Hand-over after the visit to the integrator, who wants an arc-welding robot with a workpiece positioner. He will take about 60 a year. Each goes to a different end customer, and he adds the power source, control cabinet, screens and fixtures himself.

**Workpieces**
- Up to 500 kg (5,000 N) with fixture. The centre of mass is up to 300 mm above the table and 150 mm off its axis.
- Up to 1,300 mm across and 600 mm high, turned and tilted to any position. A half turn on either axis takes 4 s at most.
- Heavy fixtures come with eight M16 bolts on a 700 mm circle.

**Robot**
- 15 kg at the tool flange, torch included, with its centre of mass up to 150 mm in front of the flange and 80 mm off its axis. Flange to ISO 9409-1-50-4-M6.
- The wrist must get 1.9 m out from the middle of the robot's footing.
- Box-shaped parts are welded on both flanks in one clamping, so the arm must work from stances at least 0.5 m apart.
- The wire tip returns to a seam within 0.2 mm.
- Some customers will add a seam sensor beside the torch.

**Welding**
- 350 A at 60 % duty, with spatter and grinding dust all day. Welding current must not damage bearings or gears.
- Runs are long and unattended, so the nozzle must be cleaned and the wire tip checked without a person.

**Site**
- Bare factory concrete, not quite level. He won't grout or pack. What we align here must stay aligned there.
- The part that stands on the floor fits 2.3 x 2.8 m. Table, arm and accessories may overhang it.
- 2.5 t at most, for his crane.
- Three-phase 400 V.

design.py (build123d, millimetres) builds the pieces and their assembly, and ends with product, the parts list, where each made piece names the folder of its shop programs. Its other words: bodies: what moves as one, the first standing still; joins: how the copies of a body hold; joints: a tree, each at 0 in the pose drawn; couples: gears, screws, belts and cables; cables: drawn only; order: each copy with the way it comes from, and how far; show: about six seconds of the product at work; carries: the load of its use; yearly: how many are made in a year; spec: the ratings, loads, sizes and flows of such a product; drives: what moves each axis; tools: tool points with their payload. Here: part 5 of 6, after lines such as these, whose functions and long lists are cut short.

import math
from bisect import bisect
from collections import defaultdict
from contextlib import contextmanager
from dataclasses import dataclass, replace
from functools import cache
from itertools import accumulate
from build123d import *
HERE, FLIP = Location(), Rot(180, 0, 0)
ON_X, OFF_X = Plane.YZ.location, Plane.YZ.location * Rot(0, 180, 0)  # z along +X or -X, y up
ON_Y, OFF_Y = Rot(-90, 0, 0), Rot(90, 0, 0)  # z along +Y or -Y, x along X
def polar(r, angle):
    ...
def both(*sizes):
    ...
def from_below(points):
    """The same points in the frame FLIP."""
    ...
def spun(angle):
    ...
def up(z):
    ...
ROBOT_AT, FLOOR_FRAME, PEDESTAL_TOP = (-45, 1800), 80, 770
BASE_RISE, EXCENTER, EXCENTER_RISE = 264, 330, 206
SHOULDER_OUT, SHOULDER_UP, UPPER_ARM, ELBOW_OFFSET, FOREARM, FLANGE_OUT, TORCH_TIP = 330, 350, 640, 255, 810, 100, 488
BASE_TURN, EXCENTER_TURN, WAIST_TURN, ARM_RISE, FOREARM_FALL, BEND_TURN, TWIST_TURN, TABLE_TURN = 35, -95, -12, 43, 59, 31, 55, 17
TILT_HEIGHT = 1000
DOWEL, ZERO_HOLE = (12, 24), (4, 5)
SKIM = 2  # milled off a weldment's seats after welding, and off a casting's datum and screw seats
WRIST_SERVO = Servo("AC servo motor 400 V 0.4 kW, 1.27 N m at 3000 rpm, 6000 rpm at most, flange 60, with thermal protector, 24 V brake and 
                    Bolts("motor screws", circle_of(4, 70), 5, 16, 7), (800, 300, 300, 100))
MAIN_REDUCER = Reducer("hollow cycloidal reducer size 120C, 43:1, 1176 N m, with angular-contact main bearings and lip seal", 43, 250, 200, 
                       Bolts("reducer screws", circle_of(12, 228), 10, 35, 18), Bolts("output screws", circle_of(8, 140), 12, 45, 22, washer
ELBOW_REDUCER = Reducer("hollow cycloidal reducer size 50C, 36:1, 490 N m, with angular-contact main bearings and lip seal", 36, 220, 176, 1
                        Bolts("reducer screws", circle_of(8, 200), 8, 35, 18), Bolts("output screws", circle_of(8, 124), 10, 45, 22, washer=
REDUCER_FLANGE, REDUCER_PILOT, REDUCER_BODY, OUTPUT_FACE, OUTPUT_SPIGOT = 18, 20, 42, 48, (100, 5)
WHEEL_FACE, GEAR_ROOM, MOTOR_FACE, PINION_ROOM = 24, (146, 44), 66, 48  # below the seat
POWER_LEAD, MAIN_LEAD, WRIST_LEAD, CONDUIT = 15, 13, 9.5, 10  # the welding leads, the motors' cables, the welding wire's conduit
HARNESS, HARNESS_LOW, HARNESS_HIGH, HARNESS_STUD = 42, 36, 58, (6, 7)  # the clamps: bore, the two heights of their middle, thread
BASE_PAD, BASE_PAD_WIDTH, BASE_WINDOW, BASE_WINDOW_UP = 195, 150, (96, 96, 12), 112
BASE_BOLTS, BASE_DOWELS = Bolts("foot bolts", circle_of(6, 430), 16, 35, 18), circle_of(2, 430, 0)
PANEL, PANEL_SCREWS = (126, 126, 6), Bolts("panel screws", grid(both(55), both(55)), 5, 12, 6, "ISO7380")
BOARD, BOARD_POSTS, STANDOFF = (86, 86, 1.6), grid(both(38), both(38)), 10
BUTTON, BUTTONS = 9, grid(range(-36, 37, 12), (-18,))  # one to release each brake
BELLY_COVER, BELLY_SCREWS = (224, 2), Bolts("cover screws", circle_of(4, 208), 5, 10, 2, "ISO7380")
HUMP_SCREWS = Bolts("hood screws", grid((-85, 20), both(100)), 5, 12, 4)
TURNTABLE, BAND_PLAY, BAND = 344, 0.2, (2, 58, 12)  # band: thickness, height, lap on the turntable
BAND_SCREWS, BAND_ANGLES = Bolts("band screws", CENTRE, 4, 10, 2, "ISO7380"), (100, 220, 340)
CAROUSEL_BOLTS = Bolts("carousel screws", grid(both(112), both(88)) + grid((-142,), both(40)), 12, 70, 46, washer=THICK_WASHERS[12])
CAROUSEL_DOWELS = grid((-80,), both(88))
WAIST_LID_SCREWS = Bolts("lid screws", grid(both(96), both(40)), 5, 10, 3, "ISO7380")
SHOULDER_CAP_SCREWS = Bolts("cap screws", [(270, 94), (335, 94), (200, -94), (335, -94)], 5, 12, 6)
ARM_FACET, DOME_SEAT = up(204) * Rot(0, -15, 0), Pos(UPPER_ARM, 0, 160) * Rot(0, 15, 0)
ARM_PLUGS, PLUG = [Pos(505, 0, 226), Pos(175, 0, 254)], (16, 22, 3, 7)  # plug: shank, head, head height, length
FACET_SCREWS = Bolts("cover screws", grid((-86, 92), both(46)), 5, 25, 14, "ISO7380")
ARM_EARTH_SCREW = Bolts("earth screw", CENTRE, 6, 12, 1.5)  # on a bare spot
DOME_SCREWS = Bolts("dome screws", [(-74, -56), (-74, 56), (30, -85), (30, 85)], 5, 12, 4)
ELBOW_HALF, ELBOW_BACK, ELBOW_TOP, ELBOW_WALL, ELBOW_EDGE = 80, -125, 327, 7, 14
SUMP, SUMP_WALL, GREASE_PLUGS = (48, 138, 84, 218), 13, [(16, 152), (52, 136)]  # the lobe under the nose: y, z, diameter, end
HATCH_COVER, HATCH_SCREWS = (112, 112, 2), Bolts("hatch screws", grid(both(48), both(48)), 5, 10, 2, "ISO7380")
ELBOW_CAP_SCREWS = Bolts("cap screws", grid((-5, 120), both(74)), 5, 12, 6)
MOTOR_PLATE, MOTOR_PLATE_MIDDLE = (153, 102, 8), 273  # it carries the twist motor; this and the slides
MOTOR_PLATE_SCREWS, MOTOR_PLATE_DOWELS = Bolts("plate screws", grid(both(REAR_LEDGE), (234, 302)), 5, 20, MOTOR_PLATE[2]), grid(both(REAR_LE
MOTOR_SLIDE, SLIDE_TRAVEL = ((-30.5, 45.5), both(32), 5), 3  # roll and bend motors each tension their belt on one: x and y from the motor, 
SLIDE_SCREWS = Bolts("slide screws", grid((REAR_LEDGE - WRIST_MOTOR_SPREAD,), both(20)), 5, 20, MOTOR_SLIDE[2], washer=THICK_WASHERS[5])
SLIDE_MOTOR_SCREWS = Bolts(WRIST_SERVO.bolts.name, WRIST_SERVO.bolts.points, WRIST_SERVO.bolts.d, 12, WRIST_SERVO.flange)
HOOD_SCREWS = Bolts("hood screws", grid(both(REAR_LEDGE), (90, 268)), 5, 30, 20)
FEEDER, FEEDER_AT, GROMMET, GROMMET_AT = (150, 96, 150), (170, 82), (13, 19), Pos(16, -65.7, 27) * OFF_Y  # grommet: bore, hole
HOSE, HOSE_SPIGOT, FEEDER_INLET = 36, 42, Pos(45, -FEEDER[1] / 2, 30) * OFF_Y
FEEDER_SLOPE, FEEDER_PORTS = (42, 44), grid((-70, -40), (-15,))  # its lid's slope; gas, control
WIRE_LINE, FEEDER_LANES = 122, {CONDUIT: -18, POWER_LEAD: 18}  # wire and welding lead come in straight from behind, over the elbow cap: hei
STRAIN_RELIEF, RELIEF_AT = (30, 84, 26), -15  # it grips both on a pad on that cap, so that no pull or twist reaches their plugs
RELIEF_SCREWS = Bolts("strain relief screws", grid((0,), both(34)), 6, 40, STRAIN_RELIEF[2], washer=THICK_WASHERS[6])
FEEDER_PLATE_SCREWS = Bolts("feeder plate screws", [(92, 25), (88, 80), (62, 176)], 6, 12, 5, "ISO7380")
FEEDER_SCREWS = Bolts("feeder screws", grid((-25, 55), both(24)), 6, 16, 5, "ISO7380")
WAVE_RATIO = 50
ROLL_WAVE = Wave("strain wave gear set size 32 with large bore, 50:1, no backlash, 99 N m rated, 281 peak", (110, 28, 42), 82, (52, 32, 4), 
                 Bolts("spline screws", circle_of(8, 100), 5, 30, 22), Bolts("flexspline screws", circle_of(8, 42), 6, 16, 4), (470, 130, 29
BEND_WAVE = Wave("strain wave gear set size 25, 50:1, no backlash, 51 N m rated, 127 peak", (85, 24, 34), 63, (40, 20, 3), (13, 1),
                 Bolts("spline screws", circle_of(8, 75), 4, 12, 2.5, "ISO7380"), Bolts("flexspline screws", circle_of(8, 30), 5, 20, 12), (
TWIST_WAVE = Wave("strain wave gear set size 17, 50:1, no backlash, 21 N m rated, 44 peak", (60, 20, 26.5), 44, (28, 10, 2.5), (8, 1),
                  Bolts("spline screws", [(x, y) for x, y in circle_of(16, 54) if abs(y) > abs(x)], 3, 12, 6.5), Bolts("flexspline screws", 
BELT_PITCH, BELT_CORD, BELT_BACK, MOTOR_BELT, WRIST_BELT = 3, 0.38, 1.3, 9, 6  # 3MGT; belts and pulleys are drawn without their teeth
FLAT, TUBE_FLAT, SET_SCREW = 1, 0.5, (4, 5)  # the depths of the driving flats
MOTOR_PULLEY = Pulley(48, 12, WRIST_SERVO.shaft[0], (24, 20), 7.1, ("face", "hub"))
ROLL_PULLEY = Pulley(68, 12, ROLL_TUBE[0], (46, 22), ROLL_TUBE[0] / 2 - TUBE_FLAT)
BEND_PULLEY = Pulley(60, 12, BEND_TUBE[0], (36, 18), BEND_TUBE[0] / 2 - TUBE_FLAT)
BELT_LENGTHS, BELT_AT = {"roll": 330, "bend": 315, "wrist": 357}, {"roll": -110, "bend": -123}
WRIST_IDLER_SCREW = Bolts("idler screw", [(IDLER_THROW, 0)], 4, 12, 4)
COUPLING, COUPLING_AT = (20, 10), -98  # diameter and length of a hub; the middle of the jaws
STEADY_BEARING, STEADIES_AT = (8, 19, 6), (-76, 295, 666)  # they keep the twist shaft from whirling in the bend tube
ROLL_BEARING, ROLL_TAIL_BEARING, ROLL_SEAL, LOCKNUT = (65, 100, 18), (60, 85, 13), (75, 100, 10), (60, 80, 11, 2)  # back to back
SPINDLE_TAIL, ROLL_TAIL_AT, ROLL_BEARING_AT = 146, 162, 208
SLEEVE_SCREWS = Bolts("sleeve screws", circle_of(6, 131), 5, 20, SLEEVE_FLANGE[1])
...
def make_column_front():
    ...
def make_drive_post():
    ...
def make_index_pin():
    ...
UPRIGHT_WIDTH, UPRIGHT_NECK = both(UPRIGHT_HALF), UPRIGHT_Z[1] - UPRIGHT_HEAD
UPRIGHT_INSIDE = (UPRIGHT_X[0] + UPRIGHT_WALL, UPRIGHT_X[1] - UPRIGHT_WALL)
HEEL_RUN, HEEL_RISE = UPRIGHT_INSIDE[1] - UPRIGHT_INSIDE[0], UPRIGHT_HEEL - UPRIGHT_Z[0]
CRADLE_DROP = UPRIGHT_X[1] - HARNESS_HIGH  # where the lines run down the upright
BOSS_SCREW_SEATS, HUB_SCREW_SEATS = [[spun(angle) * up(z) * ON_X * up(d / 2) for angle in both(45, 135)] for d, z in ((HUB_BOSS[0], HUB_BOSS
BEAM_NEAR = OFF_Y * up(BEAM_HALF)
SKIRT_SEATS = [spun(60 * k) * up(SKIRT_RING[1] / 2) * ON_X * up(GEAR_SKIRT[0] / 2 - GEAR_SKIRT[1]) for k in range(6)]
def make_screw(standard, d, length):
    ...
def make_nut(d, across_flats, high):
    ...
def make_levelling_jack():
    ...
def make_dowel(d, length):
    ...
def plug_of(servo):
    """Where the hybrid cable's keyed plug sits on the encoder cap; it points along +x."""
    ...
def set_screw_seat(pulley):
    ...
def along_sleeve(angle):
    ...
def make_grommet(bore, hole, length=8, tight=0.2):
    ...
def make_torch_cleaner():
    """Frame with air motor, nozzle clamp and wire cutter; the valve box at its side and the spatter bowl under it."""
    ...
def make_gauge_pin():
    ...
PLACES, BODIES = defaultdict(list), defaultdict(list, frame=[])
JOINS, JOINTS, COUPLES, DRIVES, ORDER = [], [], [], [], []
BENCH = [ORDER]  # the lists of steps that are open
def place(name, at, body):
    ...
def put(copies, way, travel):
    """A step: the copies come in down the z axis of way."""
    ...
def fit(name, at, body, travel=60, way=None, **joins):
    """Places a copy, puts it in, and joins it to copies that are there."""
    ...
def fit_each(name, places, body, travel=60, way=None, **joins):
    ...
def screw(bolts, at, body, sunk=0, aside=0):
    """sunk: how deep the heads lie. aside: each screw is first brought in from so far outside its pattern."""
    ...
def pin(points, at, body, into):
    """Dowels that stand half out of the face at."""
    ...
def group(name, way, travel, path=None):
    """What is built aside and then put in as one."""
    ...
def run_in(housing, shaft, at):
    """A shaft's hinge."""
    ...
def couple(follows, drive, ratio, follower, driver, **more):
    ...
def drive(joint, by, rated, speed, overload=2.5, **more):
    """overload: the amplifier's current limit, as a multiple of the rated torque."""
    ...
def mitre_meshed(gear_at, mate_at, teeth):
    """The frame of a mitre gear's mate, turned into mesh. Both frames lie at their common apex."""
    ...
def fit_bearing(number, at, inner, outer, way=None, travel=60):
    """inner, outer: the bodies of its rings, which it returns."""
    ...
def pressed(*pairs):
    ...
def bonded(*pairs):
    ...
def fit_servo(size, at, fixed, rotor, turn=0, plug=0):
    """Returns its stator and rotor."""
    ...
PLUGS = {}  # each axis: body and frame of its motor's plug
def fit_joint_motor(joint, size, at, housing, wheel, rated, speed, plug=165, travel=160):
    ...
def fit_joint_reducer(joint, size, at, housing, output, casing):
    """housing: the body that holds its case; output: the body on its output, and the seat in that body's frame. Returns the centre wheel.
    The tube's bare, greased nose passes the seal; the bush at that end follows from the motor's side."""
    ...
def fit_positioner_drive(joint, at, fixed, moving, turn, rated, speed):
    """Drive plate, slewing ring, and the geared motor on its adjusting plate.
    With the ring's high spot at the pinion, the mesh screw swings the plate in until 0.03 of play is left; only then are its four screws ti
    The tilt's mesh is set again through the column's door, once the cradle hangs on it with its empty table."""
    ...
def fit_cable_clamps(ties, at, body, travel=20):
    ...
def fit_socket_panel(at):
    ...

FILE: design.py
def build_frame():
    """All seams are MAG welds. The corner screws level the frame. The jacks under pedestal and column are then run down to the floor and locked, and the building's anchors are set through them,
    so that robot and positioner stand on the floor and not on the decks' spans. The pedestal's jacks stand in the open; the column's are reached through its round cap."""
    middle, lying = Pos(sum(FRAME_X) / 2, sum(FRAME_Y) / 2, CHANNEL[0] / 2), Rot(0, 90, 0)
    ends = [middle * spun(turn) * Pos(0, FRAME_LENGTH / 2) * lying for turn in (180, 0)]
    left = fit("Side channel", middle * spun(90) * Pos(0, FRAME_WIDTH / 2) * lying, "frame", 100, HERE)
    front, rear = [fit("End channel", at, "frame", 100, HERE, weld=left) for at in ends]
    right = fit("Side channel", middle * spun(-90) * Pos(0, FRAME_WIDTH / 2) * lying, "frame", 100, HERE, weld=[front, rear])
    bearers = {y: fit("Bearer", Pos(FRAME_X[0], y, BEARER[0] / 2) * lying, "frame", 100, HERE, weld=[left, right]) for y in BEARERS_AT}
    deck = fit("Front deck", up(FLOOR_FRAME - DECK), "frame", weld=[left, right, front, *[copy for y, copy in bearers.items() if y < DECK_SEAM]])
    rear_deck = fit("Rear deck", up(FLOOR_FRAME - DECK), "frame", weld=[left, right, rear, deck, *[copy for y, copy in bearers.items() if y + BEARER[1] > DECK_SEAM]])
    fit("Column pad", Pos(FOOT_MIDDLE, 0, FLOOR_FRAME), "frame", weld=deck)
    fit("Pedestal pad", PEDESTAL_AT * up(FLOOR_FRAME), "frame", weld=rear_deck)
    for x, side, out in zip(FRAME_X, (left, right), (OFF_X, ON_X)):
        fit_each("Lifting lug", [Pos(x, y, FLOOR_FRAME) * out for y in LUGS_AT], "frame", way=HERE, weld=side)
    fit_each("Levelling jack", [Pos(FOOT_MIDDLE + x, y) for x, y in COLUMN_JACKS] + [PEDESTAL_AT * Pos(x, y) for x, y in PEDESTAL_JACKS], "frame", JACK[2] + 5, FLIP)
    for name, bolts, (x, y) in [*[("Deck cover", DECK_COVER_SCREWS, spot) for spot in DECK_COVERS_AT], ("Rear cover", REAR_COVER_SCREWS, REAR_COVER_AT)]:
        fit(name, Pos(x, y, FLOOR_FRAME), "frame")
        screw(bolts, Pos(x, y, FLOOR_FRAME), "frame")
    for at, channel, out in zip(ends, (front, rear), (OFF_Y, ON_Y)):
        for x, y in LEVELLERS:
            floor = at * ON_X * Pos(x, y, CHANNEL[0] / 2) * FLIP
            nut = fit("Levelling nut", floor * up(CHANNEL[2]), "frame", way=out, weld=channel)
            with group(f"screw for {nut}", HERE, 0, [[0, 0, 20], list(Plane(out).z_dir * 60)]):
                fit("Levelling screw", floor * up(LEVELLER[1]), "frame")
                fit("Levelling nut", floor * up(CHANNEL[2] + LEVELLER_NUT[2]), "frame", way=FLIP)


def build_pedestal():
    foot_at, side = PEDESTAL_AT * up(FLOOR_FRAME + SEAT_PAD), PEDESTAL_AT * up(BRACKET_UP) * OFF_X
    pin(PEDESTAL_DOWELS, foot_at, "frame", "Pedestal pad-1")
    with group("pedestal", HERE, 100):
        foot = fit("Pedestal foot", foot_at * up(PEDESTAL_FOOT[1]) * FLIP, "frame")
        tube = fit("Pedestal tube", foot_at * up(PEDESTAL_FOOT[1]), "frame", weld=foot)
        fit("Bracket pad", side * up(PEDESTAL[0] / 2 - PAD_SADDLE[1]), "frame", weld=tube)
        fit("Pedestal head", BASE * up(-PEDESTAL_HEAD[1]), "frame", weld=tube)
    screw(PEDESTAL_BOLTS, foot_at * up(-SEAT_PAD), "frame")
    fit_each("Jack nut", [foot_at * Pos(x, y, PEDESTAL_FOOT[1]) for x, y in PEDESTAL_JACKS], "frame")
    fit("Small grommet", PEDESTAL_ENTRY, "frame", 15, press=tube)
    seat, top = side * up(PEDESTAL[0] / 2 - PAD_SADDLE[1] + BRACKET_PAD[2]), PEDESTAL_AT * up(BRACKET_UP + BRACKET_TUBE[0] / 2)
    with group("cleaner bracket", side, 60):
        flange = fit("Bracket flange", seat, "frame")
        arm = fit("Bracket arm", seat * up(BRACKET_FLANGE), "frame", weld=flange)
        inner, outer = fit_each("Bracket post", [top * Pos(-out, 0) for out in POSTS_OUT], "frame", weld=arm)
        fit("Bracket gusset", top * Pos(BRACKET_TUBE[0] / 2 - POSTS_OUT[1], GUSSET[2] / 2) * OFF_Y, "frame", weld=[arm, outer])
        fit("Gauge plate", top * Pos(-POSTS_OUT[0], 0, BRACKET_POST), "frame", weld=inner)
        fit("Cleaner shelf", top * Pos(-SHELF_OUT, 0, BRACKET_POST), "frame", weld=outer)
    screw(BRACKET_BOLTS, seat, "frame")
    fit("Gauge pin", top * Pos(-POSTS_OUT[0], 0, BRACKET_POST + GAUGE_PLATE[2]), "frame")
    fit("Torch cleaner", CLEANER_AT, "frame", 200, side)
    screw(CLEANER_SCREWS, CLEANER_AT * FLIP, "frame", aside=120)

def build_column():
    near, back, foot_at = OFF_Y * up(COLUMN_HALF), ON_X * up(COLUMN_INSIDE[1]), Pos(FOOT_MIDDLE, 0, FLOOR_FRAME + SEAT_PAD)
    fit_each("Jack nut", [foot_at * Pos(x, y, -SEAT_PAD) for x, y in COLUMN_JACKS], "frame", 70)
    pin(FOOT_DOWELS, foot_at, "frame", "Column pad-1")
    with group("column", HERE, 100):
        foot = fit("Column foot", foot_at * up(FOOT[2]) * FLIP, "frame")
        front = fit("Column front", ON_X * up(COLUMN_X[0]), "frame", way=HERE, weld=foot)
        inside = TILT_DRIVE * FLIP * up(-DRIVE_POST[1])
        fit_each("Drive post", [inside * Pos(x, y) for x, y in DRIVE_POSTS_AT], "frame", weld=front)
        fit("Index pin", Pos(COLUMN_X[0], 0, TILT_HEIGHT + INDEX_UP) * OFF_X, "frame", weld=front)
        sides = [fit("Column near side", near * up(-COLUMN_SIDE), "frame", weld=[foot, front]), fit("Column far side", OFF_Y * up(-COLUMN_HALF), "frame", way=ON_Y, weld=[foot, front])]
        rib, _ = [fit(name, Pos(COLUMN_INSIDE[0], 0, TILT_HEIGHT + z), "frame", 450, ON_X, weld=[front, *sides])
                  for name, z in (("Column rib", COLUMN_RIB_UP), ("Column ledge", -DRIVE_PLATE[1] - COLUMN_RIB[1]))]
        for turn, side in zip((180, 0), sides):
            fit("Drive block", inside * spun(turn), "frame", 450, weld=[front, side, rib])
        fit("Column back", back, "frame", weld=[foot, *sides])
    screw(FOOT_BOLTS, foot_at * up(-SEAT_PAD), "frame")
    fit_cable_clamps(COLUMN_TIES, back, "frame")
    with group("tilt drive", HERE, 0, [[RING_HEIGHT + 1.5, 0, 0], [0, 0, 620]]):
        fit_positioner_drive("tilt", TILT_DRIVE, "frame", "cradle", 0, 1660, 75)
        fit("Bore grommet", TILT_DRIVE * up(-DRIVE_PLATE[3]) * FLIP, "frame", press="Drive plate-1")
    screw(DRIVE_BOLTS, TILT_DRIVE * FLIP, "frame")
    for name, bolts, at in (("Column lid", LID_SCREWS, Pos(COLUMN_MIDDLE, 0, COLUMN_TOP)), ("Column door", DOOR_SCREWS, back * Pos(0, DOOR_UP, COLUMN_BACK))):
        fit(name, at, "frame")
        screw(bolts, at, "frame")
    fit_socket_panel(back * COLUMN_PANEL)
    fit("Column cap", near * Pos(*COLUMN_CAP_AT), "frame", press=sides[0])
    fit("Column plug", near * Pos(*COLUMN_PLUG_AT), "frame", press=sides[0])
    fit("Load plate", near * Pos(*LOAD_PLATE_AT), "frame", glue=sides[0])


def build_cradle():
    fit("Tilt hub", TILT_DRIVE * up(RING_HEIGHT), "cradle", 80)
    for at in HUB_SCREW_SEATS:
        screw(BOSS_SCREW, TILT_DRIVE * up(RING_HEIGHT) * at, "cradle")
    head_at, boss_at = Pos(sum(UPRIGHT_X) / 2, 0, UPRIGHT_NECK), ON_X * Pos(0, TILT_HEIGHT, UPRIGHT_X[1])
    with group("upright", OFF_X, 60):
        front = fit("Upright front", ON_X * up(UPRIGHT_X[0]), "cradle")
        sides = fit_each("Upright side", [OFF_Y * up(z) for z in (UPRIGHT_HALF - UPRIGHT_WALL, -UPRIGHT_HALF)], "cradle", way=ON_X, weld=front)
        fit("Upright heel", Pos(UPRIGHT_INSIDE[0], 0, UPRIGHT_Z[0]) * Rot(0, -math.degrees(math.atan2(HEEL_RISE, HEEL_RUN)), 0), "cradle", 120, ON_X, weld=sides)
        ribs = [fit("Upright rib", up(TILT_HEIGHT + z - UPRIGHT_WALL / 2), "cradle", 120, ON_X, weld=[front, *sides]) for z in UPRIGHT_RIBS]
        back = fit("Upright back", ON_X * up(UPRIGHT_INSIDE[1]), "cradle", weld=sides + ribs)
        fit("Upright head", head_at, "cradle", weld=[front, back, *sides])
        boss = fit("Hub boss", boss_at, "cradle", weld=back)
        fit("Index lug", ON_X * Pos(0, TILT_HEIGHT + INDEX_UP, UPRIGHT_X[1]), "cradle", weld=back)
        pad = fit("Face pad", OFF_X * up(-UPRIGHT_X[0]), "cradle", weld=front)
        for at in BOSS_SCREW_SEATS:
            screw(BOSS_SCREW, boss_at * at, "cradle")
    screw(HUB_BOLTS, TILT_DRIVE * up(RING_HEIGHT), "cradle")
    fit("Rib grommet", Pos(CRADLE_DROP, 0, TILT_HEIGHT + UPRIGHT_RIBS[0] + UPRIGHT_WALL / 2), "cradle", 100, press=ribs[0])
    fit("Bore grommet", boss_at * FLIP, "cradle", 150, press=boss)
    fit_cable_clamps(HUB_TIES, boss_at, "cradle", 130)
    hatch = OFF_X * Pos(0, TILT_HEIGHT, -UPRIGHT_X[0])
    fit("Hub hatch", hatch, "cradle")
    screw(HUB_HATCH_SCREWS, hatch, "cradle")
    fit_each("Stud", [head_at * Pos(x, y, STUD[1]) for x, y in STUDS], "cradle")
    for k in range(WEIGHTS):
        fit("Counterweight", head_at * up(UPRIGHT_HEAD + k * WEIGHT[2]), "cradle", STUD[1])
    for name, z in (("Washer", 0), ("Nut", 3)):
        fit_each(name, [head_at * Pos(x, y, UPRIGHT_HEAD + WEIGHTS * WEIGHT[2] + z) for x, y in STUDS], "cradle")
    beam_seat = OFF_X * up(FACE_PAD[2] - UPRIGHT_X[0])
    pin(BEAM_DOWELS, beam_seat, "cradle", pad)
    with group("beam", OFF_X, 60):
        beam = fit("Beam near half", HERE, "cradle")
        far = fit("Beam far half", HERE, "cradle", way=ON_Y, weld=beam)
        sole = fit("Beam sole", up(BEAM_Z[0]), "cradle", way=FLIP, weld=[beam, far])
        fit("Beam end", ON_X * up(BEAM_X[0]), "cradle", way=OFF_X, weld=[beam, far, sole])
        flange = fit("Beam flange", ON_X * up(BEAM_X[1]), "cradle", weld=[beam, far, sole])
        for (_, y), half in zip(DRIVE_BOLTS.points, (beam, far)):
            fit("Drive pad", Pos(0, y, BEAM_Z[1]), "cradle", weld=half)
    screw(BEAM_BOLTS, beam_seat, "cradle")
    fit("Twin grommet", Pos(BEAM_X[1], 0, CABLE_WAY_UP) * OFF_X, "cradle", press=flange)
    for d, seat in BEAM_TIES:
        BENCH[-1].append({"put": [place(f"Cable clamp {d}", seat, "cradle")], "path": [[0, -90, 0], [-seat.position.X, 0, 0], [0, 0, 400]]})
    with group("table drive", HERE, 320):
        fit_positioner_drive("table", TABLE_DRIVE, "cradle", "table", TABLE_TURN, 1090, 110)
        fit("Earth brush", TABLE_DRIVE * BRUSH_SEAT, "cradle", 110, FLIP)
        screw(BRUSH_SCREWS, TABLE_DRIVE * BRUSH_SEAT * FLIP, "cradle")
    screw(DRIVE_BOLTS, TABLE_DRIVE * up(-DRIVE_PLATE[3]), "cradle")
    for at in (BEAM_NEAR * Pos(*BEAM_HATCH_AT), *[Pos(x, 0, BEAM_Z[0]) * FLIP for x in SOLE_HATCHES]):
        fit("Beam hatch", at, "cradle")
        screw(BEAM_HATCH_SCREWS, at, "cradle")
    fit("Cable lug", EARTH_AT, "cradle")
    screw(EARTH_SCREW, EARTH_AT, "cradle")
    fit("Blanking plug", BEAM_NEAR * Pos(*BEAM_PLUG_AT), "cradle", press=beam)
    fit("Type plate", BEAM_NEAR * Pos(*TYPE_PLATE_AT), "cradle", glue=beam)


def build_table():
    ring = TABLE * up(SKIM - INSULATOR[0] - TABLE_HUB)
    fit("Table hub", ring, "table")
    fit("Insulating disc", ring * up(TABLE_HUB), "table")
    deck, top = TABLE * up(FACEPLATE[1]), TABLE * up(FACEPLATE[1] + TABLE_RIM[2])
    with group("faceplate", HERE, 60):
        face = fit("Faceplate", TABLE, "table")
        fit_each("Table post", [deck * Pos(x, y) for x, y in TABLE_SCREWS.points + INNER_POSTS], "table", weld=face)
        fit("Skirt ring", TABLE * FLIP, "table", weld=face)
        rim = fit("Table rim", deck, "table", weld=face)
        fit("Rim lug", deck * up(TABLE_RIM[2] / 2) * spun(RIM_LUG_TURN) * ON_X * up(TABLE_RIM[0] / 2), "table", weld=rim)
        fit("Gear skirt", TABLE * FLIP, "table")
        for at in SKIRT_SEATS:
            screw(SKIRT_SCREWS, TABLE * FLIP * at, "table")
        fit("Slip ring", TABLE * SLIP_RING_SEAT, "table", 90)
        screw(SLIP_RING_SCREWS, TABLE * SLIP_RING_SEAT, "table")
    fit_each("Insulating bush", [deck * Pos(x, y) for x, y in HUB_BOLTS.points], "table")
    heads = screw(TABLE_HUB_BOLTS, ring, "table")
    pressed(*zip(fit_each("Screw cap", [deck * Pos(x, y) for x, y in TABLE_HUB_BOLTS.points], "table"), heads))
    with group("table top", HERE, 60):
        table_disc = fit("Table disc", top, "table")
        fit("Centre boss", top * up(TABLE_DISC[1] + WEAR_SHEET[1]), "table", weld=table_disc)
    fit("Wear sheet", top * up(TABLE_DISC[1]), "table")
    screw(TABLE_SCREWS, top, "table")
    for turn in EARTH_CLAMP_TURNS:
        edge = TABLE * spun(turn) * Pos(FACEPLATE[0] / 2, 0)
        fit("Earth clamp", edge, "table", way=edge * ON_X, clamp=face)


def build_waist():
    pin(BASE_DOWELS, BASE, "frame", "Pedestal head-1")
    with group("robot", HERE, 100):
        turntable = fit("Turntable", CAROUSEL, "carousel")
        wheel = fit_joint_reducer("waist", "Main", CAROUSEL * WAIST_JOINT, "carousel", ("excenter", ECC * WAIST_OUTPUT), turntable)
        with group("carousel", CAROUSEL, 60):
            carousel = fit("Carousel", CAROUSEL, "carousel")
            pin(from_below(CAROUSEL_DOWELS), CAROUSEL * up(MOTOR_FACE) * FLIP, "carousel", carousel)
        screw(CAROUSEL_BOLTS, CAROUSEL * up(MOTOR_FACE) * FLIP, "carousel")
        inward = Plane(CAROUSEL).y_dir
        BENCH[-1].append({"put": [place("Harness clamp", CAROUSEL * CAROUSEL_TIE, "carousel")], "path": [list(inward * 12), [0, 0, 110], list(inward * -150)]})
        fit_joint_motor("waist", "Main", CAROUSEL * WAIST_JOINT, "carousel", wheel, 990, 184, -15, 440)
        fit("Scale band", CAROUSEL, "carousel", 80, FLIP)
        for at in BAND_SEATS:
            screw(BAND_SCREWS, CAROUSEL * at * up(BAND_PLAY / 2), "carousel")
        with group("excenter", FLIP, 60):
            excenter = fit("Excenter", ECC, "excenter")
            wheel = fit_joint_reducer("excenter", "Main", ECC * EXCENTER_JOINT, "excenter", ("frame", BASE * EXCENTER_OUTPUT), excenter)
            fit_joint_motor("excenter", "Main", ECC * EXCENTER_JOINT, "excenter", wheel, 990, 120)
            fit("Tall harness clamp", ECC * EXCENTER_TIE, "excenter")
            fit("Excenter hood", ECC * up(MOTOR_FACE), "excenter", 230)
            screw(HUMP_SCREWS, ECC * up(MOTOR_FACE), "excenter")
        screw(MAIN_REDUCER.output, ECC * WAIST_OUTPUT * up(OUTPUT_FACE), "excenter")
        fit("Belly cover", ECC * BELLY, "excenter")
        screw(BELLY_SCREWS, ECC * BELLY, "excenter")
        fit("Robot base", BASE, "frame", way=FLIP)
        screw(MAIN_REDUCER.output, BASE * EXCENTER_OUTPUT * up(OUTPUT_FACE), "frame")
    screw(BASE_BOLTS, BASE, "frame", aside=130)
    fit_socket_panel(BASE * BASE_PANELS[0])
    panel = BASE * BASE_PANELS[1]
    with group("board", panel, 60):
        fit("Board panel", panel, "frame")
        fit_each("Board post", [panel * FLIP * Pos(x, y) for x, y in BOARD_POSTS], "frame")
        screw(POST_SCREWS, panel, "frame")
        with group("brake board", BOARD_AT, 30):
            board = fit("Brake board", BOARD_AT, "frame")
            fit_each("Release button", [BOARD_AT * Pos(x, y) * FLIP for x, y in BUTTONS], "frame", 20, solder=board)
        screw(BOARD_SCREWS, BOARD_AT, "frame")
    screw(PANEL_SCREWS, panel, "frame")
    return carousel


def build_arm(carousel):
    wheel = fit_joint_reducer("shoulder", "Main", CAROUSEL * SHOULDER_JOINT, "carousel", ("upper arm", ARM * SHOULDER_OUTPUT), carousel)
    fit_joint_motor("shoulder", "Main", CAROUSEL * SHOULDER_JOINT, "carousel", wheel, 990, 184, -165)
    arm = fit("Upper arm", ARM, "upper arm")
    screw(MAIN_REDUCER.output, ARM * SHOULDER_OUTPUT * up(OUTPUT_FACE), "upper arm")
    with group("elbow", ARM * FLIP, 60):
        housing = fit("Elbow housing", ELBOW, "elbow")
        wheel = fit_joint_reducer("elbow", "Elbow", ELBOW * ELBOW_JOINT, "elbow", ("upper arm", ARM * ELBOW_OUTPUT), housing)
        inward, mouth = Plane(ELBOW).y_dir, (ELBOW * ELBOW_SIDE * Pos(0, 0, -ELBOW_WALL)).position - (ELBOW * ELBOW_TIE).position
        BENCH[-1].append({"put": [place("Arm harness clamp", ELBOW * ELBOW_TIE, "elbow")], "path": [list(inward * (HARNESS_STUD[1] + 1)), list(mouth), list(inward * -90)]})
        fit_joint_motor("elbow", "Elbow", ELBOW * ELBOW_JOINT, "elbow", wheel, 490, 177, -160)
    screw(ELBOW_REDUCER.output, ARM * ELBOW_OUTPUT * up(OUTPUT_FACE), "upper arm")
    fit("Arm harness clamp", ARM * ARM_TIE, "upper arm", 90)
    fit("Harness guide", ARM * ARM_GUIDE, "upper arm", 90)
    fit("Small cable lug", ARM * ARM_EARTH, "upper arm")
    screw(ARM_EARTH_SCREW, ARM * ARM_EARTH, "upper arm")
    fit("Elbow dome", ARM, "upper arm", 80)
    screw(DOME_SCREWS, ARM * DOME_SEAT, "upper arm")
    fit_each("Blanking plug", [ARM * at for at in ARM_PLUGS], "upper arm", press=arm)
    for name, bolts, at, body in (("Arm cover", FACET_SCREWS, ARM * ARM_FACET, "upper arm"), ("Shoulder cap", SHOULDER_CAP_SCREWS, CAROUSEL * SHOULDER_BACK, "carousel"),
                                  ("Elbow cap", ELBOW_CAP_SCREWS, ELBOW * ELBOW_SIDE * spun(90), "elbow"), ("Waist lid", WAIST_LID_SCREWS, CAROUSEL * CAROUSEL_BACK, "carousel")):
        fit(name, at, body, 120)
        screw(bolts, at, body)


AXIAL = FORE * ON_X  # z along the forearm from the elbow, y up
BACKWARD, FLATS_UP = AXIAL * FLIP, AXIAL * spun(90)
TUBE_GEAR_AT, SHAFT_GEAR_AT = FLATS_UP * up(APEX) * FLIP, FLATS_UP * up(APEX)
CROSS_SHAFT_AT = mitre_meshed(BEND * ON_X * FLIP, BEND * OFF_Y, MITRE[0])


def fit_pulley(name, pulley, at, body, way, hub_first=False):
    """A pulley whose teeth begin at z = 0 of at, with its set screw."""
    seat = at * up(pulley.width) * FLIP if hub_first else at
    copy = fit(name, seat, body, 50, way)
    fit("Set screw M%dx%d" % SET_SCREW, seat * set_screw_seat(pulley) * up(pulley.drive + SET_SCREW[1]), body, 10)
    return copy


def fit_idler(name, at, bolts, housing, shaft):
    """Returns its roller's body and copy."""
    body = f"{shaft} idler"
    _, roller = put([place(f"{name} stud", at, housing), place(f"{name} roller", at, body)], at, 30)
    screw(bolts, at, housing)
    run_in(housing, body, at * up(4))
    return body, roller


def belted(band, driven, follower, **more):
    """driven, follower: each a body and its wheel."""
    COUPLES.append({"follows": follower[0], "drive": driven[0], "between": [follower[1], driven[1]], "belt": band, **more})


def fit_wrist_belt(side, driven, driver):
    """driven, driver: each a body, its frame and its shaft. The belt slides slack onto the open pulley, the other pulley slides into it, and the idler is then turned against its back.
    To change it, the idler comes off, and the belt slides off the open pulley and unhooks from the other."""
    pulley = lambda name, body, at, shaft: (body, fit(name, at * up(PULLEY_END) * FLIP, body, 20, at, glue=shaft))
    first = pulley("Open wrist pulley", *driven)
    band = fit("Wrist belt", side * up(PULLEY_END - (WRIST_PULLEY.width + WRIST_BELT) / 2), "forearm", 20)
    belted(band, first, pulley("Wrist pulley", *driver))
    belted(band, first, fit_idler("Wrist idler", side * Pos(*WRIST_IDLER_AT, CHEEK), WRIST_IDLER_SCREW, "forearm", driven[0]), crossed=True)


def fit_keeper(at, body):
    fit("Bearing keeper", at, body, 30)
    screw(KEEPER_SCREWS, at, body)


def fit_gear_shaft(name, gear_name, back, body, at, seat, housing):
    """A short shaft across the wrist, with its two bearings and mitre gear. seat: its axis, not turned. Returns the shaft and the gear."""
    with group(body, at, 60):
        shaft = fit(name, at, body)
        rings = [fit_bearing("6900", at * up(back), body, housing, at * FLIP), fit_bearing("6000", at * up(KEEPER_AT - SIDE_BEARING[2]), body, housing)]
        if passes := gear_name == "Mitre gear":
            gear = fit(gear_name, at, body, 30, at * FLIP, glue=shaft)
    if not passes:
        gear = fit(gear_name, at, body, 30, at * FLIP, glue=shaft)
    pressed(*[(inner, shaft) for inner, _ in rings])
    fit_keeper(seat * up(KEEPER_AT), housing)
    run_in(housing, body, at * up(KEEPER_AT - SIDE_BEARING[2]))
    return shaft, gear


def build_nose():
    """The flange shaft in its preloaded bearings, with the flexspline that turns it. Returns both.
    The shaft is pressed into the front bearing while a tube backs the inner ring through the open rear seat. The rear bearing follows under a sleeve that bears on both its rings."""
    axis, shaft_at = BEND * ON_X, TOOL * ON_X
    nose = fit("Nose cap", axis, "hand")
    front = fit_bearing("71906", axis * up(FLANGE_BEARINGS_AT[1]), "flange", "hand")
    fit("Flange seal", axis * up(NOSE_CAP[1]) * FLIP, "hand", way=axis, press=nose)
    shaft = fit("Flange shaft", shaft_at, "flange")
    rear = fit_bearing("71906", axis * up(FLANGE_BEARINGS_AT[0]), "flange", "hand", axis * FLIP)
    for inner, outer in (front, rear):
        pressed((inner, shaft), (outer, nose))
    fit("Flange shim", shaft_at * up(FLANGE_TAIL), "flange", way=axis * FLIP)
    fit("Flange washer", shaft_at * up(TWIST_WAVE_AT), "flange", way=axis * FLIP)
    cup = fit("Twist flexspline", shaft_at * up(TWIST_WAVE_AT) * FLIP, "flange")
    screw(TWIST_WAVE.output, shaft_at * up(FLANGE_TAIL) * FLIP, "flange", 25)
    return shaft, cup


def build_hand():
    """The bend body with the twist gear in it. Returns the body, the flange shaft, the cross shaft and the bend's flexspline."""
    axis, across, wave_at = BEND * ON_X, BEND * ON_Y, BEND * ON_X * up(TWIST_WAVE_AT) * FLIP
    hand = fit("Bend body", across, "hand")
    with group("twist wave shaft", axis, 80):
        shaft = fit("Twist wave shaft", axis, "twist wave")
        gear = fit("Mitre gear", axis * FLIP, "twist wave", 30, glue=shaft)
        tail = fit_bearing("625", axis * FLIP * up(MITRE[1]), "twist wave", "hand")
        front = fit_bearing("6000", axis * up(TWIST_KEEPER_AT - SIDE_BEARING[2]), "twist wave", "hand")
    pressed((tail[0], shaft), (front[0], shaft))
    fit_keeper(axis * up(TWIST_KEEPER_AT), "hand")
    run_in("hand", "twist wave", axis * up(TWIST_KEEPER_AT - SIDE_BEARING[2]))
    cross_shaft, cross_gear = fit_gear_shaft("Cross shaft", "Mitre gear", MITRE[1], "cross shaft", CROSS_SHAFT_AT, BEND * OFF_Y, "hand")
    fit("Twist circular spline", wave_at, "hand", way=axis)
    screw(TWIST_WAVE.case, axis * up(TWIST_SPLINE[0]), "hand")
    generator = fit("Twist wave generator", wave_at, "twist wave", way=axis, glue=shaft)
    with group("nose", axis, 40):
        flange_shaft, twist_cup = build_nose()
    screw(NOSE_SCREWS, axis * up(HAND_FACE), "hand", 30)
    couple("twist wave", "twist", -WAVE_RATIO, generator, twist_cup, unit=True)
    couple("cross shaft", "twist wave", 1, cross_gear, gear)
    cup = fit("Bend flexspline", across * up(BEND_WAVE_AT), "hand")
    fit("Bend hub", across, "hand")
    screw(BEND_WAVE.output, across * up(BEND_WAVE_AT), "hand", 25)
    return hand, flange_shaft, cross_shaft, cup

def build_wrist(housing, tube_gear, shaft_gear):
    """The hand goes into the far cheek, and the near cheek closes the fork over it. Returns the flange shaft."""
    near, far = WRIST * ON_Y, WRIST * OFF_Y
    bend_at, twist_at = mitre_meshed(TUBE_GEAR_AT, near * SIDE_AXIS, BEND_MITRE[0]), mitre_meshed(SHAFT_GEAR_AT, far * SIDE_AXIS, MITRE[0])
    twist_shaft, twist_gear = fit_gear_shaft("Cross shaft", "Mitre gear", MITRE[1], "twist side shaft", twist_at, far * SIDE_AXIS, "forearm")
    fit_each("Dowel 6x16", [WRIST * CHEEK_SEAT * Pos(x, y, -8) for x, y in CHEEK_DOWELS], "forearm", press=housing)
    with group("hand", near, 110):
        hand, flange_shaft, cross_shaft, cup = build_hand()
        main = fit_bearing("71814", near * up(FORK), "hand", "forearm")
    with group("wrist cheek", near, 50):
        cheek = fit("Wrist cheek", WRIST, "forearm")
        fit("Bend circular spline", near * up(BEND_WAVE_AT), "forearm", way=far)
        screw(BEND_WAVE.case, near * up(BEND_SPLINE[1]), "forearm")
        with group("bend wave shaft", far, 50):
            shaft = fit("Bend wave shaft", near, "bend wave")
            generator = fit("Bend wave generator", near * up(BEND_WAVE_AT), "bend wave", glue=shaft)
            outer = fit_bearing("6800", near * up(PULLEY_SEAT - SMALL_BEARING[2]), "bend wave", "forearm")
            inner = fit_bearing("6800", near * up(BEND_HUB_END - SMALL_BEARING[2]), "bend wave", "hand", far)
        bend_shaft, bend_gear = fit_gear_shaft("Side shaft", "Bend mitre gear", BEND_MITRE[1], "bend side shaft", bend_at, near * SIDE_AXIS, "forearm")
    screw(CHEEK_SCREWS, WRIST * CHEEK_SEAT, "forearm", 7)
    second = fit_bearing("71810", far * up(FORK), "hand", "forearm")
    fit("Bend shim", far * up(FORK + TRUNNION_BEARING[2]), "forearm")
    fit("Bend retainer", far, "forearm")
    screw(RETAINER_SCREWS, far * up(RETAINER_AT), "forearm")
    pressed((main[0], hand), (main[1], cheek), (second[0], hand), (outer[0], shaft), (inner[0], shaft))
    bonded((outer[1], cheek), (second[1], housing))
    run_in("forearm", "bend wave", near * up(PULLEY_SEAT - SMALL_BEARING[2]))
    couple("bend wave", "bend", -WAVE_RATIO, generator, cup, unit=True)
    for side, shafts in ((near, [("bend wave", near, shaft), ("bend side shaft", bend_at, bend_shaft)]), (far, [("cross shaft", CROSS_SHAFT_AT, cross_shaft), ("twist side shaft", twist_at, twist_shaft)])):
        fit_wrist_belt(side, *shafts)
        face = side * up(CHEEK)
        cover = fit("Wrist cover", face, "forearm")
        screw(WRIST_COVER_SCREWS, face, "forearm", WRIST_COVER)
        fit("Wrist plug", face * Pos(*WRIST_IDLER_AT, WRIST_COVER), "forearm", 10, press=cover)
    couple("bend tube", "bend side shaft", 1, tube_gear, bend_gear)
    couple("twist rotor", "twist side shaft", -1, shaft_gear, twist_gear)
    return flange_shaft


def build_roll_unit(spindle):
    """Bearings and strain wave gear on the spindle's tail, in a sleeve that then slides into the elbow housing. Returns the input pulley."""
    wave_at = AXIAL * up(SPINDLE_TAIL) * FLIP
    with group("roll sleeve", BACKWARD, 110):
        sleeve = fit("Roll sleeve", AXIAL, "elbow")
        front = fit_bearing("7013", AXIAL * up(ROLL_BEARING_AT), "forearm", "elbow")
        fit("Roll seal", AXIAL * up(SLEEVE_END) * FLIP, "elbow", way=AXIAL, press=sleeve)
    fit("Roll shim", AXIAL * up(ROLL_TAIL_END), "forearm", 80, BACKWARD)
    rear = fit_bearing("71912", AXIAL * up(ROLL_TAIL_AT), "forearm", "elbow", BACKWARD, 80)
    fit("Locknut", AXIAL * up(ROLL_TAIL_AT - LOCKNUT[2]), "forearm", 80, BACKWARD)
    cup = fit("Roll flexspline", wave_at, "forearm")
    screw(ROLL_WAVE.output, wave_at, "forearm", 40)
    fit("Roll circular spline", wave_at, "elbow")
    with group("roll quill", BACKWARD, 40):
        quill = fit("Roll quill", AXIAL, "elbow")
        rings = [fit_bearing("6807", AXIAL * up(z), "roll tube", "elbow", way) for z, way in ((QUILL_END, BACKWARD), (QUILL_BEARING_AT, AXIAL))]
        with group("roll tube", AXIAL, 240):
            tube = fit("Roll tube", FLATS_UP, "roll tube")
            generator = fit("Roll wave generator", FLATS_UP * up(SPINDLE_TAIL) * FLIP, "roll tube", way=AXIAL, glue=tube)
    screw(ROLL_WAVE.case, AXIAL * up(ROLL_SPLINE[1]) * FLIP, "elbow")
    pressed((front[0], spindle), (front[1], sleeve), (rear[1], sleeve), *[(outer, quill) for _, outer in rings])
    bonded(*[(inner, tube) for inner, _ in rings])
    run_in("elbow", "roll tube", AXIAL * up(QUILL_BEARING_AT))
    couple("roll tube", "roll", -WAVE_RATIO, generator, cup, unit=True)
    return fit_pulley("Roll pulley", ROLL_PULLEY, FLATS_UP * up(BELT_AT["roll"]), "roll tube", BACKWARD)


def build_forearm():
    """Returns the flange shaft, and the pulleys that the roll and bend motors drive."""
    with group("forearm", AXIAL, 380):
        forearm = fit("Forearm", FORE, "forearm")
        with group("roll spindle", BACKWARD, 60):
            spindle = fit("Roll spindle", AXIAL, "forearm")
            middle = fit_bearing("6805", AXIAL * up(SPINDLE_END - TUBE_BEARING[2]), "bend tube", "forearm")
        screw(FOREARM_SCREWS, FORE * FOREARM_ROOT, "forearm")
        roll_pulley = build_roll_unit(spindle)
        tail = fit_bearing("6805", AXIAL * up(BELT_AT["roll"]), "bend tube", "roll tube", BACKWARD)
        tip = fit_bearing("6805", AXIAL * up(FOREARM_END - TUBE_BEARING[2]), "bend tube", "forearm")
        with group("long shafts", AXIAL, 820):
            tube = fit("Bend tube", FLATS_UP, "bend tube")
            with group("twist shaft", AXIAL, 800):
                shaft = fit("Twist shaft", FLATS_UP, "twist rotor")
                for z in STEADIES_AT:
                    inner, outer = fit_bearing("698", AXIAL * up(z), "twist rotor", "bend tube", travel=FOREARM - z)
                    fit("Damping ring", AXIAL * up(z), "bend tube", FOREARM - z, press=[outer, tube])
                    bonded((inner, shaft))
                fit("Shaft coupling hub", FLATS_UP * up(COUPLING_AT), "twist rotor", way=BACKWARD, glue=shaft)
            tube_gear = fit("Tube mitre gear", TUBE_GEAR_AT, "bend tube", 80, AXIAL, glue=tube)
            shaft_gear = fit("Mitre gear", SHAFT_GEAR_AT, "twist rotor", 30, glue=shaft)
            pilot = fit_bearing("698", SHAFT_GEAR_AT * up(MITRE[1]), "twist rotor", "forearm")
        bend_pulley = fit_pulley("Bend pulley", BEND_PULLEY, FLATS_UP * up(BELT_AT["bend"]), "bend tube", BACKWARD, True)
        fit_each("Dowel 6x16", [FORE * FOREARM_TIP * Pos(x, y, -8) for x, y in WRIST_DOWELS], "forearm", press=forearm)
        housing = fit("Wrist housing", WRIST, "forearm", 80, AXIAL)
        screw(WRIST_SCREWS, FORE * FOREARM_TIP, "forearm", -WRIST_BACK)
        flange_shaft = build_wrist(housing, tube_gear, shaft_gear)
    screw(SLEEVE_SCREWS, ELBOW * ELBOW_NOSE, "elbow", aside=60)
    pressed((middle[1], spindle), (tail[1], roll_pulley), (tip[1], forearm))
    bonded((middle[0], tube), (tail[0], tube), (tip[0], tube), (pilot[0], shaft), (pilot[1], housing))
    run_in("forearm", "bend tube", AXIAL * up(FOREARM_END))
    run_in("forearm", "twist rotor", SHAFT_GEAR_AT * up(MITRE[1]))  # the twist motor is coupled straight to its shaft, so the roll carries both round
    return flange_shaft, {"roll": roll_pulley, "bend": bend_pulley}


def fit_wrist_motor(axis, seat, bolts, plug, rated, speed, **more):
    """seat: the thickness of what it is screwed to. Returns its rotor."""
    at = AXIAL * Pos(*WRIST_MOTORS[axis], ELBOW_BACK - seat)
    by = fit_servo("Wrist", at, "elbow", f"{axis} rotor", 90, plug)
    screw(bolts, at * FLIP, "elbow")
    drive(axis, by, rated, speed, **more)
    PLUGS[axis] = "elbow", at * spun(plug) * plug_of(WRIST_SERVO)
    return by[1]


def build_wrist_drives(driven):
    """Roll 71:1, bend 62.5:1, twist 50:1. The controller adds 1.25 turns of the bend motor for a turn of the roll, and one of the twist motor for a turn of the roll or of the bend.
    Each belt is hung on its motor's pulley, and slides slack onto its tube's plain pulley while the forearm's axis is still open.
    The slide is then drawn away until the belt is taut, and locked from behind. The twist motor plugs in last."""
    rear = ELBOW * ELBOW_REAR
    for axis, rated, speed, more in (("roll", 60, 500, {}), ("bend", 45, 540, {"with": "roll", "overload": 2})):
        line, rotor, seat = AXIAL * Pos(*WRIST_MOTORS[axis]), f"{axis} rotor", ELBOW * SLIDE_SEATS[axis]
        with group(f"{axis} motor", BACKWARD, 60):
            fit("Motor slide", seat, "elbow")
            fit_wrist_motor(axis, MOTOR_SLIDE[2], SLIDE_MOTOR_SCREWS, -90, rated, speed, **more)
            pulley = fit_pulley("Motor pulley", MOTOR_PULLEY, line * up(BELT_AT[axis]) * spun(90), rotor, AXIAL, axis == "roll")
            band = place(f"{axis.title()} belt", AXIAL * up(BELT_AT[axis] + (MOTOR_PULLEY.width - MOTOR_BELT) / 2), "elbow")
            BENCH[-1].append({"put": [band], "path": [list(line.position - AXIAL.position), list(Plane(AXIAL).z_dir * 40)]})
        screw(SLIDE_SCREWS, seat, "elbow")
        run_in("elbow", rotor, line * up(ELBOW_BACK - MOTOR_SLIDE[2]))
        belted(band, (f"{axis} tube", driven[axis]), (rotor, pulley))
    fit_each("Dowel 6x16", [rear * Pos(x, y, -8) for x, y in MOTOR_PLATE_DOWELS], "elbow", press="Elbow housing-1")
    with group("twist motor", BACKWARD, 140):
        fit("Motor plate", rear, "elbow")
        shaft = fit_wrist_motor("twist", MOTOR_PLATE[2], WRIST_SERVO.bolts, 180, 18, 530, **{"with": "roll", "overload": 1.5})
        fit("Motor coupling hub", FLATS_UP * up(COUPLING_AT) * FLIP, "twist rotor", 30, AXIAL, glue=shaft)
    screw(MOTOR_PLATE_SCREWS, rear, "elbow")
    fit_each("Grease plug", [ELBOW * SUMP_END * Pos(y, z) for y, z in GREASE_PLUGS], "elbow", 20)
    for name, bolts, at in (("Motor hood", HOOD_SCREWS, rear), ("Elbow hatch", HATCH_SCREWS, ELBOW * ELBOW_LID)):
        fit(name, at, "elbow", 130)
        screw(bolts, at, "elbow")


def build_torch(flange_shaft):
    side = ELBOW * ELBOW_SIDE
    with group("feeder", side, 60):
        fit("Feeder plate", side, "elbow")
        feeder = fit("Wire feeder", FEEDER_SEAT, "elbow")
        screw(FEEDER_SCREWS, FEEDER_SEAT * FLIP, "elbow")
    screw(FEEDER_PLATE_SCREWS, side, "elbow")
    fit("Strain relief", side * spun(90) * RELIEF_SEAT, "elbow")
    screw(RELIEF_SCREWS, side * spun(90) * RELIEF_SEAT, "elbow")
    axis = TOOL * ON_X
    fit("Dowel 6x12", axis * Pos(*TOOL_DOWEL[0], FLANGE_OUT - TOOL_PILOT[1]), "flange", press=flange_shaft)
    fit("Collision mount", axis, "flange")
    screw(TOOL_SCREWS, axis * up(FLANGE_OUT), "flange", MOUNT_END - FLANGE_OUT)
    bracket = fit("Torch bracket", TOOL, "flange", way=axis)
    screw(MOUNT_SCREWS, axis * up(MOUNT_END), "flange")
    clamp, line = TOOL * HANDLE, TOOL * HANDLE * ON_X
    handle, *_ = put([place("Torch handle", line, "flange"), place("Torch collar", line * up(TORCH_HANDLE[1] + 18), "flange"),
                      place("Torch nut", line * up(TORCH_HANDLE[2]), "flange"), place("Torch neck", clamp, "flange")], clamp, 100)
    fit("Torch cap", clamp, "flange", clamp=handle)
    JOINS.append([bracket, handle, "clamp"])
    screw(CLAMP_SCREWS, clamp * CLAMP_FACE, "flange")
    fit("Hose sleeve", HOSE_START, "elbow", 20, press=feeder)
    fit("Torch sleeve", HOSE_END, "flange", 20, press=handle)
    fit("Grommet", side * spun(90) * GROMMET_AT, "elbow", 15, press="Elbow cap-1")


CLEANER_AT = PEDESTAL_AT * Pos(-CLEANER_OUT, 0, BRACKET_UP + BRACKET_TUBE[0] / 2 + BRACKET_POST + SHELF[2])
EARTH_AT = ON_X * up(BEAM_X[1]) * EARTH_SEAT
PEDESTAL_ENTRY = PEDESTAL_AT * up(FLOOR_FRAME + SEAT_PAD + PEDESTAL_FOOT[1]) * LEAD_ENTRY
BOARD_AT, FEEDER_SEAT = BASE * BASE_PANELS[1] * FLIP * up(STANDOFF), ELBOW * ELBOW_SIDE * Pos(*FEEDER_AT, FEEDER_SCREWS.grip)
HOSE_START, HOSE_END = FEEDER_SEAT * Pos(FEEDER[0] / 2 + 18, FEEDER_LANES[CONDUIT], WIRE_LINE) * ON_X, TOOL * HANDLE * Pos(TORCH_HANDLE[1] - 44, 0) * OFF_X * spun(TORCH_SLEEVE_TURN)

build_frame()
build_pedestal()
build_column()
build_cradle()
build_table()
build_arm(build_waist())
TOOL_SHAFT, TUBE_PULLEYS = build_forearm()
build_wrist_drives(TUBE_PULLEYS)
build_torch(TOOL_SHAFT)

# ------------------------------------------------------------------ Cables

X, Y, Z = Vector(1, 0, 0), Vector(0, 1, 0), Vector(0, 0, 1)


def way(body, at, *points):
    """Points (x, y, z, direction) of a cable's way in the frame at."""
    return [(body, (at * Pos(x, y, z)).position, ((at * Pos(Vector(heading))).position - at.position).normalized()) for x, y, z, heading in points]


def lane(points, across, over):
    """The same way moved sideways, for one cable of a bundle."""
    side, before, moved = Plane(BASE).y_dir, points[0][2], []
    for body, point, heading in points:
        side = (side - (before + heading) * (side.dot(heading) / (1 + before.dot(heading)))).normalized()
        moved.append((body, point + side * across + heading.cross(side) * over, heading))
        before = heading
    return moved


def to_plug(axis, d):
    return way(*PLUGS[axis], (3.3 * d, 0, 3.3 * d, -Z), (0, 0, 0, -X))


def cable(d, finish, points):
    return {"d": d, "finish": finish, "through": [[body, list(point), list(heading)] for body, point, heading in points]}


SOCKET_BACK = 185
MAIN_LANE, WRIST_LANE, CORE_LANE = 14, 15, 3.6  # how far from the harness's middle each kind lies
# Where each line lies, as distance and angle from the harness's middle; then the same beyond the shoulder's motor, where those that go on close up round the thickest.
LANES = {"excenter": [(MAIN_LANE, 355)], "waist": [(MAIN_LANE, 295)], "shoulder": [(MAIN_LANE, 235)], "elbow": [(MAIN_LANE, 175), (2.5, 255)],
         **{axis: [(WRIST_LANE, 45 + 40 * k), (10, 15 + 60 * k)] for k, axis in enumerate(WRIST_MOTORS)},
         **{line: [(CORE_LANE, 270 - 120 * k), (12, 250 + 40 * k)] for k, line in enumerate(("earth", "control", "gas"))}}
# The harness hangs in a loop in the pedestal and rises on the excenter's axis, so that 1.4 m share its twist.
TO_EXCENTER = (way("frame", BASE, (-SOCKET_BACK, 0, BASE_WINDOW_UP, X), (-122, 0, 49, -Z), (-122, 0, -350, -Z), (-61, 0, -411, X), (0, 0, -350, Z), (0, 0, 216, Z))
               + way("excenter", ECC, (0, 0, 68, Z)))
TO_WAIST = TO_EXCENTER + way("excenter", ECC * EXCENTER_TIE, (0, 0, HARNESS_HIGH, X))
# Waist, shoulder and elbow each have a stretch of their own between two clamps, with a loose loop beside the axis. Nothing ties the lines together there,
# and they are clamped untwisted with the axis in the middle of its range. All
WAIST_LOOP = way("excenter", ECC * Pos(EXCENTER, 0), (-172, 2, 114, (1, 0.2, 0)), (-74, 50, 105, (1, 0.7, 0)), (29, 105, 99, (1, 0.2, -0.1)),
                 (131, 31, 94, (0.1, -1, -0.1)), (63, -30, 86, (-1, 0.2, 0)), (0, 0, 155, Z))
WAIST_RISE = way("carousel", CAROUSEL, (0, 0, 70, Z), (0, 0, 258, Z), (62, -22, 329, (1, -0.4, 0.1)), (136, -46, 295, (1, -0.2, -1)))
SHOULDER_LOOP = way("carousel", CAROUSEL * Pos(SHOULDER_OUT, 0, SHOULDER_UP), (-22, -40, -106, (1, 0.2, -0.1)), (134, 15, -18, (0.3, 0.1, 1)),
                    (68, -48, 116, (-1, -0.4, 0)), (-2, -37, 30, (0, 1, -0.9)), (0, 55, 0, Y))
ELBOW_LOOP = way("elbow", ELBOW, (-5, 53, -4, -Y), (15, -33, 18, (1, -1, 0.2)), (69, -53, 2, (1, 0.1, -0.9)), (84, -35, -54, (-0.4, 0.4, -1)), (7, -18, -99, (-1, -0.2, -0.2)))
TO_SHOULDER = TO_WAIST + WAIST_LOOP + WAIST_RISE + way("carousel", CAROUSEL * CAROUSEL_TIE, (0, 0, HARNESS_LOW, X))
TO_ARM = TO_SHOULDER + SHOULDER_LOOP + way("upper arm", ARM, (0, 0, 136, Z)) + way("upper arm", ARM * ARM_TIE, (0, 0, HARNESS_LOW, X))
TO_ELBOW = (TO_ARM + way("upper arm", ARM * ARM_GUIDE, (0, 0, HARNESS_LOW, X)) + way("upper arm", ARM, (UPPER_ARM, 0, 114, -Z))
            + ELBOW_LOOP + way("elbow", ELBOW * ELBOW_TIE, (0, 0, HARNESS_LOW, X)))
TO_HOOD = TO_ELBOW + way("elbow", ELBOW, (-62, -37, 21, Z), (-106, -50, 74, -X))
COLUMN_SOCKET, COLUMN_RISE = Pos(COLUMN_X[1] + PANEL[2] - 12, 0, COLUMN_SOCKET_UP), COLUMN_INSIDE[1] - HARNESS_HIGH
COLUMN_BOW, BOW_UP = COLUMN_RISE + 26, 740  # the cradle's lines bow out behind the tilt motor's encoder: x, and from what height


def up_the_column(y):
    return way("frame", COLUMN_SOCKET, (0, y, 0, -X)) + way("frame", HERE, (COLUMN_RISE, y, COLUMN_SOCKET_UP + 63, Z), (COLUMN_RISE, y, COLUMN_CLAMPS_UP + 50, Z))


def into_the_beam(d):
    """The lines twist between the column's clamps and the hub's, over 1.1 m."""
    y, r = CRADLE_LANES[d], CRADLE_DROP - UPRIGHT_INSIDE[0]
    return (up_the_column(y + CLAMP_PITCH / 2) + way("frame", HERE, (COLUMN_BOW, y, BOW_UP, Z), (COLUMN_BOW, y, TILT_HEIGHT - r, Z), (COLUMN_BOW - r, y, TILT_HEIGHT, -X), (1040, y, TILT_HEIGHT, -X))
            + way("cradle", HERE, (CRADLE_DROP + r, y, TILT_HEIGHT, -X), (CRADLE_DROP, y, TILT_HEIGHT - r, -Z), (CRADLE_DROP, y, CABLE_WAY_UP + r, -Z), (UPRIGHT_INSIDE[0], y, CABLE_WAY_UP, -X),
                  (BEAM_X[1] - 15, y, CABLE_WAY_UP, -X), *[(*(at * Pos(x, 0, HARNESS_HIGH)).position, -X) for size, at in BEAM_TIES if size == d for x in (8, -8)]))


SERVO_CABLE, LEAD = "#e07818 plastic", "black rubber"
# The hose package is 1250 long. Its slack for the wrist lies in a bow behind the forearm
HOSE_PACKAGE = (way("elbow", HOSE_START, (0, 0, 0, Z), (0, 0, 30, Z))
                + way("elbow", ELBOW, (448, -312, 10, (0.35, -0.66, -0.65)), (567, -444, -71, (1, -0.3, 0.1)), (703, -258, 153, (-0.4, 0.7, 0.55)))
                + way("flange", HOSE_END * along_sleeve(TORCH_SLEEVE[1]), (0, 0, 0, -Z)) + way("flange", HOSE_END, (0, 0, 0, -Z)))


def in_harness(line, points):
    """A line's own way. It changes to its second lane after the carousel's clamp."""
    first, second = [lane(points, *polar(*LANES[line][k])) for k in (0, -1)]
    return first[:len(TO_SHOULDER)] + second[len(TO_SHOULDER):]


def motor_cable(axis, harness, *more):
    d = WRIST_LEAD if axis in WRIST_MOTORS else MAIN_LEAD
    return cable(d, SERVO_CABLE, [*in_harness(axis, harness), *more, *to_plug(axis, d)])

CABLES = [motor_cable("excenter", TO_EXCENTER),
          cable(MAIN_LEAD, SERVO_CABLE, in_harness("waist", TO_SHOULDER) + way("carousel", CAROUSEL, (314, 4, 184, (0, 1, -0.6)), (245, 62, 176, (-1, 0, 0.4))) + way(*PLUGS["waist"], (0, 0, 0, -X))),
          motor_cable("shoulder", TO_SHOULDER, *way("carousel", CAROUSEL, (306, -67, 261, (0.7, -0.1, 1)))),
          motor_cable("elbow", TO_ELBOW, *way("elbow", ELBOW, (-46, -73, 18, (0.9, -1, 0.1)))),
          motor_cable("roll", TO_HOOD, *way("elbow", ELBOW, (-159, -11, 112, (0.3, 1, 0.6)))), motor_cable("bend", TO_HOOD),
          motor_cable("twist", TO_HOOD, *way("elbow", ELBOW, (-188, -63, 135, (0.2, -0.3, 1)), (-159, -68, 205, (0.2, 0.1, 1)))),
          cable(5, "#9ab82a plastic", in_harness("earth", TO_ARM) + way("upper arm", ARM, (90, 40, 200, Y), (50, 70, 192, (-1, -0.2, -0.2)), (-15, 18, 168, (-1, -1, -0.4)))
                + way("upper arm", ARM * ARM_EARTH, (0, -20, 3.5, Y))),
          *[cable(6, finish, in_harness(line, TO_ELBOW) + way("elbow", ELBOW, turn, (54, -107, z, X), (70, -107, z, X))
                  + way("elbow", FEEDER_SEAT * FEEDER_INLET * Pos(port), (-sag, 0, 6 + sag, X), (0, 0, 6, -Z)))
            for line, finish, turn, z, port, sag in zip(("gas", "control"), ("#2a62c9 plastic", "grey plastic"), ((-38, -69, 11, (1, -0.8, 0.2)), (-18, -92, 7, (1, -0.4, -0.1))),
                                                        (19.1, 12.9), FEEDER_PORTS, (20, 28))],
          cable(HOSE, LEAD, HOSE_PACKAGE),
          *[cable(d, LEAD, way("elbow", FEEDER_SEAT, (RELIEF_AT - FEEDER_AT[0] - STRAIN_RELIEF[0] / 2, y, WIRE_LINE, X), (-FEEDER[0] / 2 - 8, y, WIRE_LINE, X))) for d, y in FEEDER_LANES.items()],
          cable(4, LEAD, way("flange", TOOL * HANDLE, (TORCH_HANDLE[1] + 2, 0, -58, X)) + way("flange", TOOL, (MOUNT_END - 20, 0, MOUNT / 2, -Z))),
          *[cable(9, "grey plastic", way("frame", BASE, (-SOCKET_BACK, y, BASE_WINDOW_UP + 30, X), (0, 2 * y, BASE_WINDOW_UP + 30, X)) + way("frame", BOARD_AT, (y, math.copysign(33, y), 12, -Z))) for y in both(18)],
          cable(MAIN_LEAD, SERVO_CABLE, up_the_column(-CLAMP_PITCH) + way(*PLUGS["tilt"], (0, 0, 0, -X))),
          cable(MAIN_LEAD, SERVO_CABLE, into_the_beam(MAIN_LEAD) + way(*PLUGS["table"], (0, 0, 0, -X))),
          cable(POWER_LEAD, LEAD, into_the_beam(POWER_LEAD) + way("cradle", TABLE_DRIVE * BRUSH_SEAT, (0, 0, -BRUSH_STUD, Z))),
          cable(9, "#2f9a55 plastic", way("cradle", EARTH_AT, (0, -30, 6, (0.2, -0.8, 1))) + way("frame", HERE, (592, -250, 278, (-0.8, -0.7, -1)), (520, -340, 139, (-0.3, -0.8, -1)), (503, -545, 5, -Y))),
          cable(10, LEAD, way("frame", CLEANER_AT, (0, CLEANER[1] / 2, 40, Y), (0, 104, 0, -Z), (8, 96, -150, (0.3, -0.1, -1)), (164, 50, -253, (1, 0, -0.15)))
                + way("frame", PEDESTAL_ENTRY, (0, 0, 20, -Z), (0, 0, -30, -Z)) + way("frame", BASE, (-90, 45, 10, Z), (-160, 29, BASE_WINDOW_UP - 30, -X), (-SOCKET_BACK, 29, BASE_WINDOW_UP - 30, -X)))]


def copies(name, piece):
    return [at * piece for at in PLACES[name]]


if __name__ == "__main__":
    assembly = Compound(children=[
        *copies("Side channel", make_side_channel()),  # Side channel
        *copies("End channel", make_end_channel()),  # End channel
        *copies("Bearer", make_bearer()),  # Bearer
        *copies("Front deck", make_front_deck()),  # Front deck
        *copies("Rear deck", make_rear_deck()),  # Rear deck
        *copies("Column pad", make_column_pad()),  # Column pad
        *copies("Pedestal pad", make_pedestal_pad()),  # Pedestal pad
        *copies("Lifting lug", make_lifting_lug()),  # Lifting lug
        *copies("Levelling jack", make_levelling_jack()),  # Levelling jack
        *copies("Jack nut", make_nut(*JACK_NUT)),  # Jack nut
        *copies("Rear cover", make_rear_cover()),  # Rear cover
        *copies("Deck cover", make_deck_cover()),  # Deck cover
        *copies("Button screw M5x10", make_screw("ISO7380", 5, 10)),  # Button screw M5x10
        *copies("Levelling nut", make_nut(*LEVELLER_NUT)),  # Levelling nut
        *copies("Levelling screw", make_screw("ISO4017", *LEVELLER)),  # Levelling screw
        *copies("Dowel 12x24", make_dowel(*DOWEL)),  # Dowel 12x24
        *copies("Pedestal foot", make_pedestal_foot()),  # Pedestal foot
        *copies("Pedestal tube", make_pedestal_tube()),  # Pedestal tube
        *copies("Bracket pad", make_bracket_pad()),  # Bracket pad
        *copies("Pedestal head", make_pedestal_head()),  # Pedestal head
        *copies("Hex bolt M14x45", make_screw("ISO4017", 14, 45)),  # Hex bolt M14x45
        *copies("Small grommet", make_grommet(*LEAD_GROMMET)),  # Small grommet
        *copies("Bracket flange", make_bracket_flange()),  # Bracket flange
        *copies("Bracket arm", make_bracket_arm()),  # Bracket arm
        *copies("Bracket post", make_bracket_post()),  # Bracket post
        *copies("Bracket gusset", make_bracket_gusset()),  # Bracket gusset
        *copies("Gauge plate", make_gauge_plate()),  # Gauge plate
        *copies("Cleaner shelf", make_cleaner_shelf()),  # Cleaner shelf
        *copies("Cap screw M10x25", make_screw("ISO4762", 10, 25)),  # Cap screw M10x25
        *copies("Gauge pin", make_gauge_pin()),  # Gauge pin
        *copies("Torch cleaner", make_torch_cleaner()),  # Torch cleaner
        *copies("Cap screw M8x20", make_screw("ISO4762", 8, 20)),  # Cap screw M8x20
        *copies("Column foot", make_column_foot()),  # Column foot
        *copies("Column front", make_column_front()),  # Column front
        *copies("Drive post", make_drive_post()),  # Drive post
        *copies("Index pin", make_index_pin()),  # Index pin
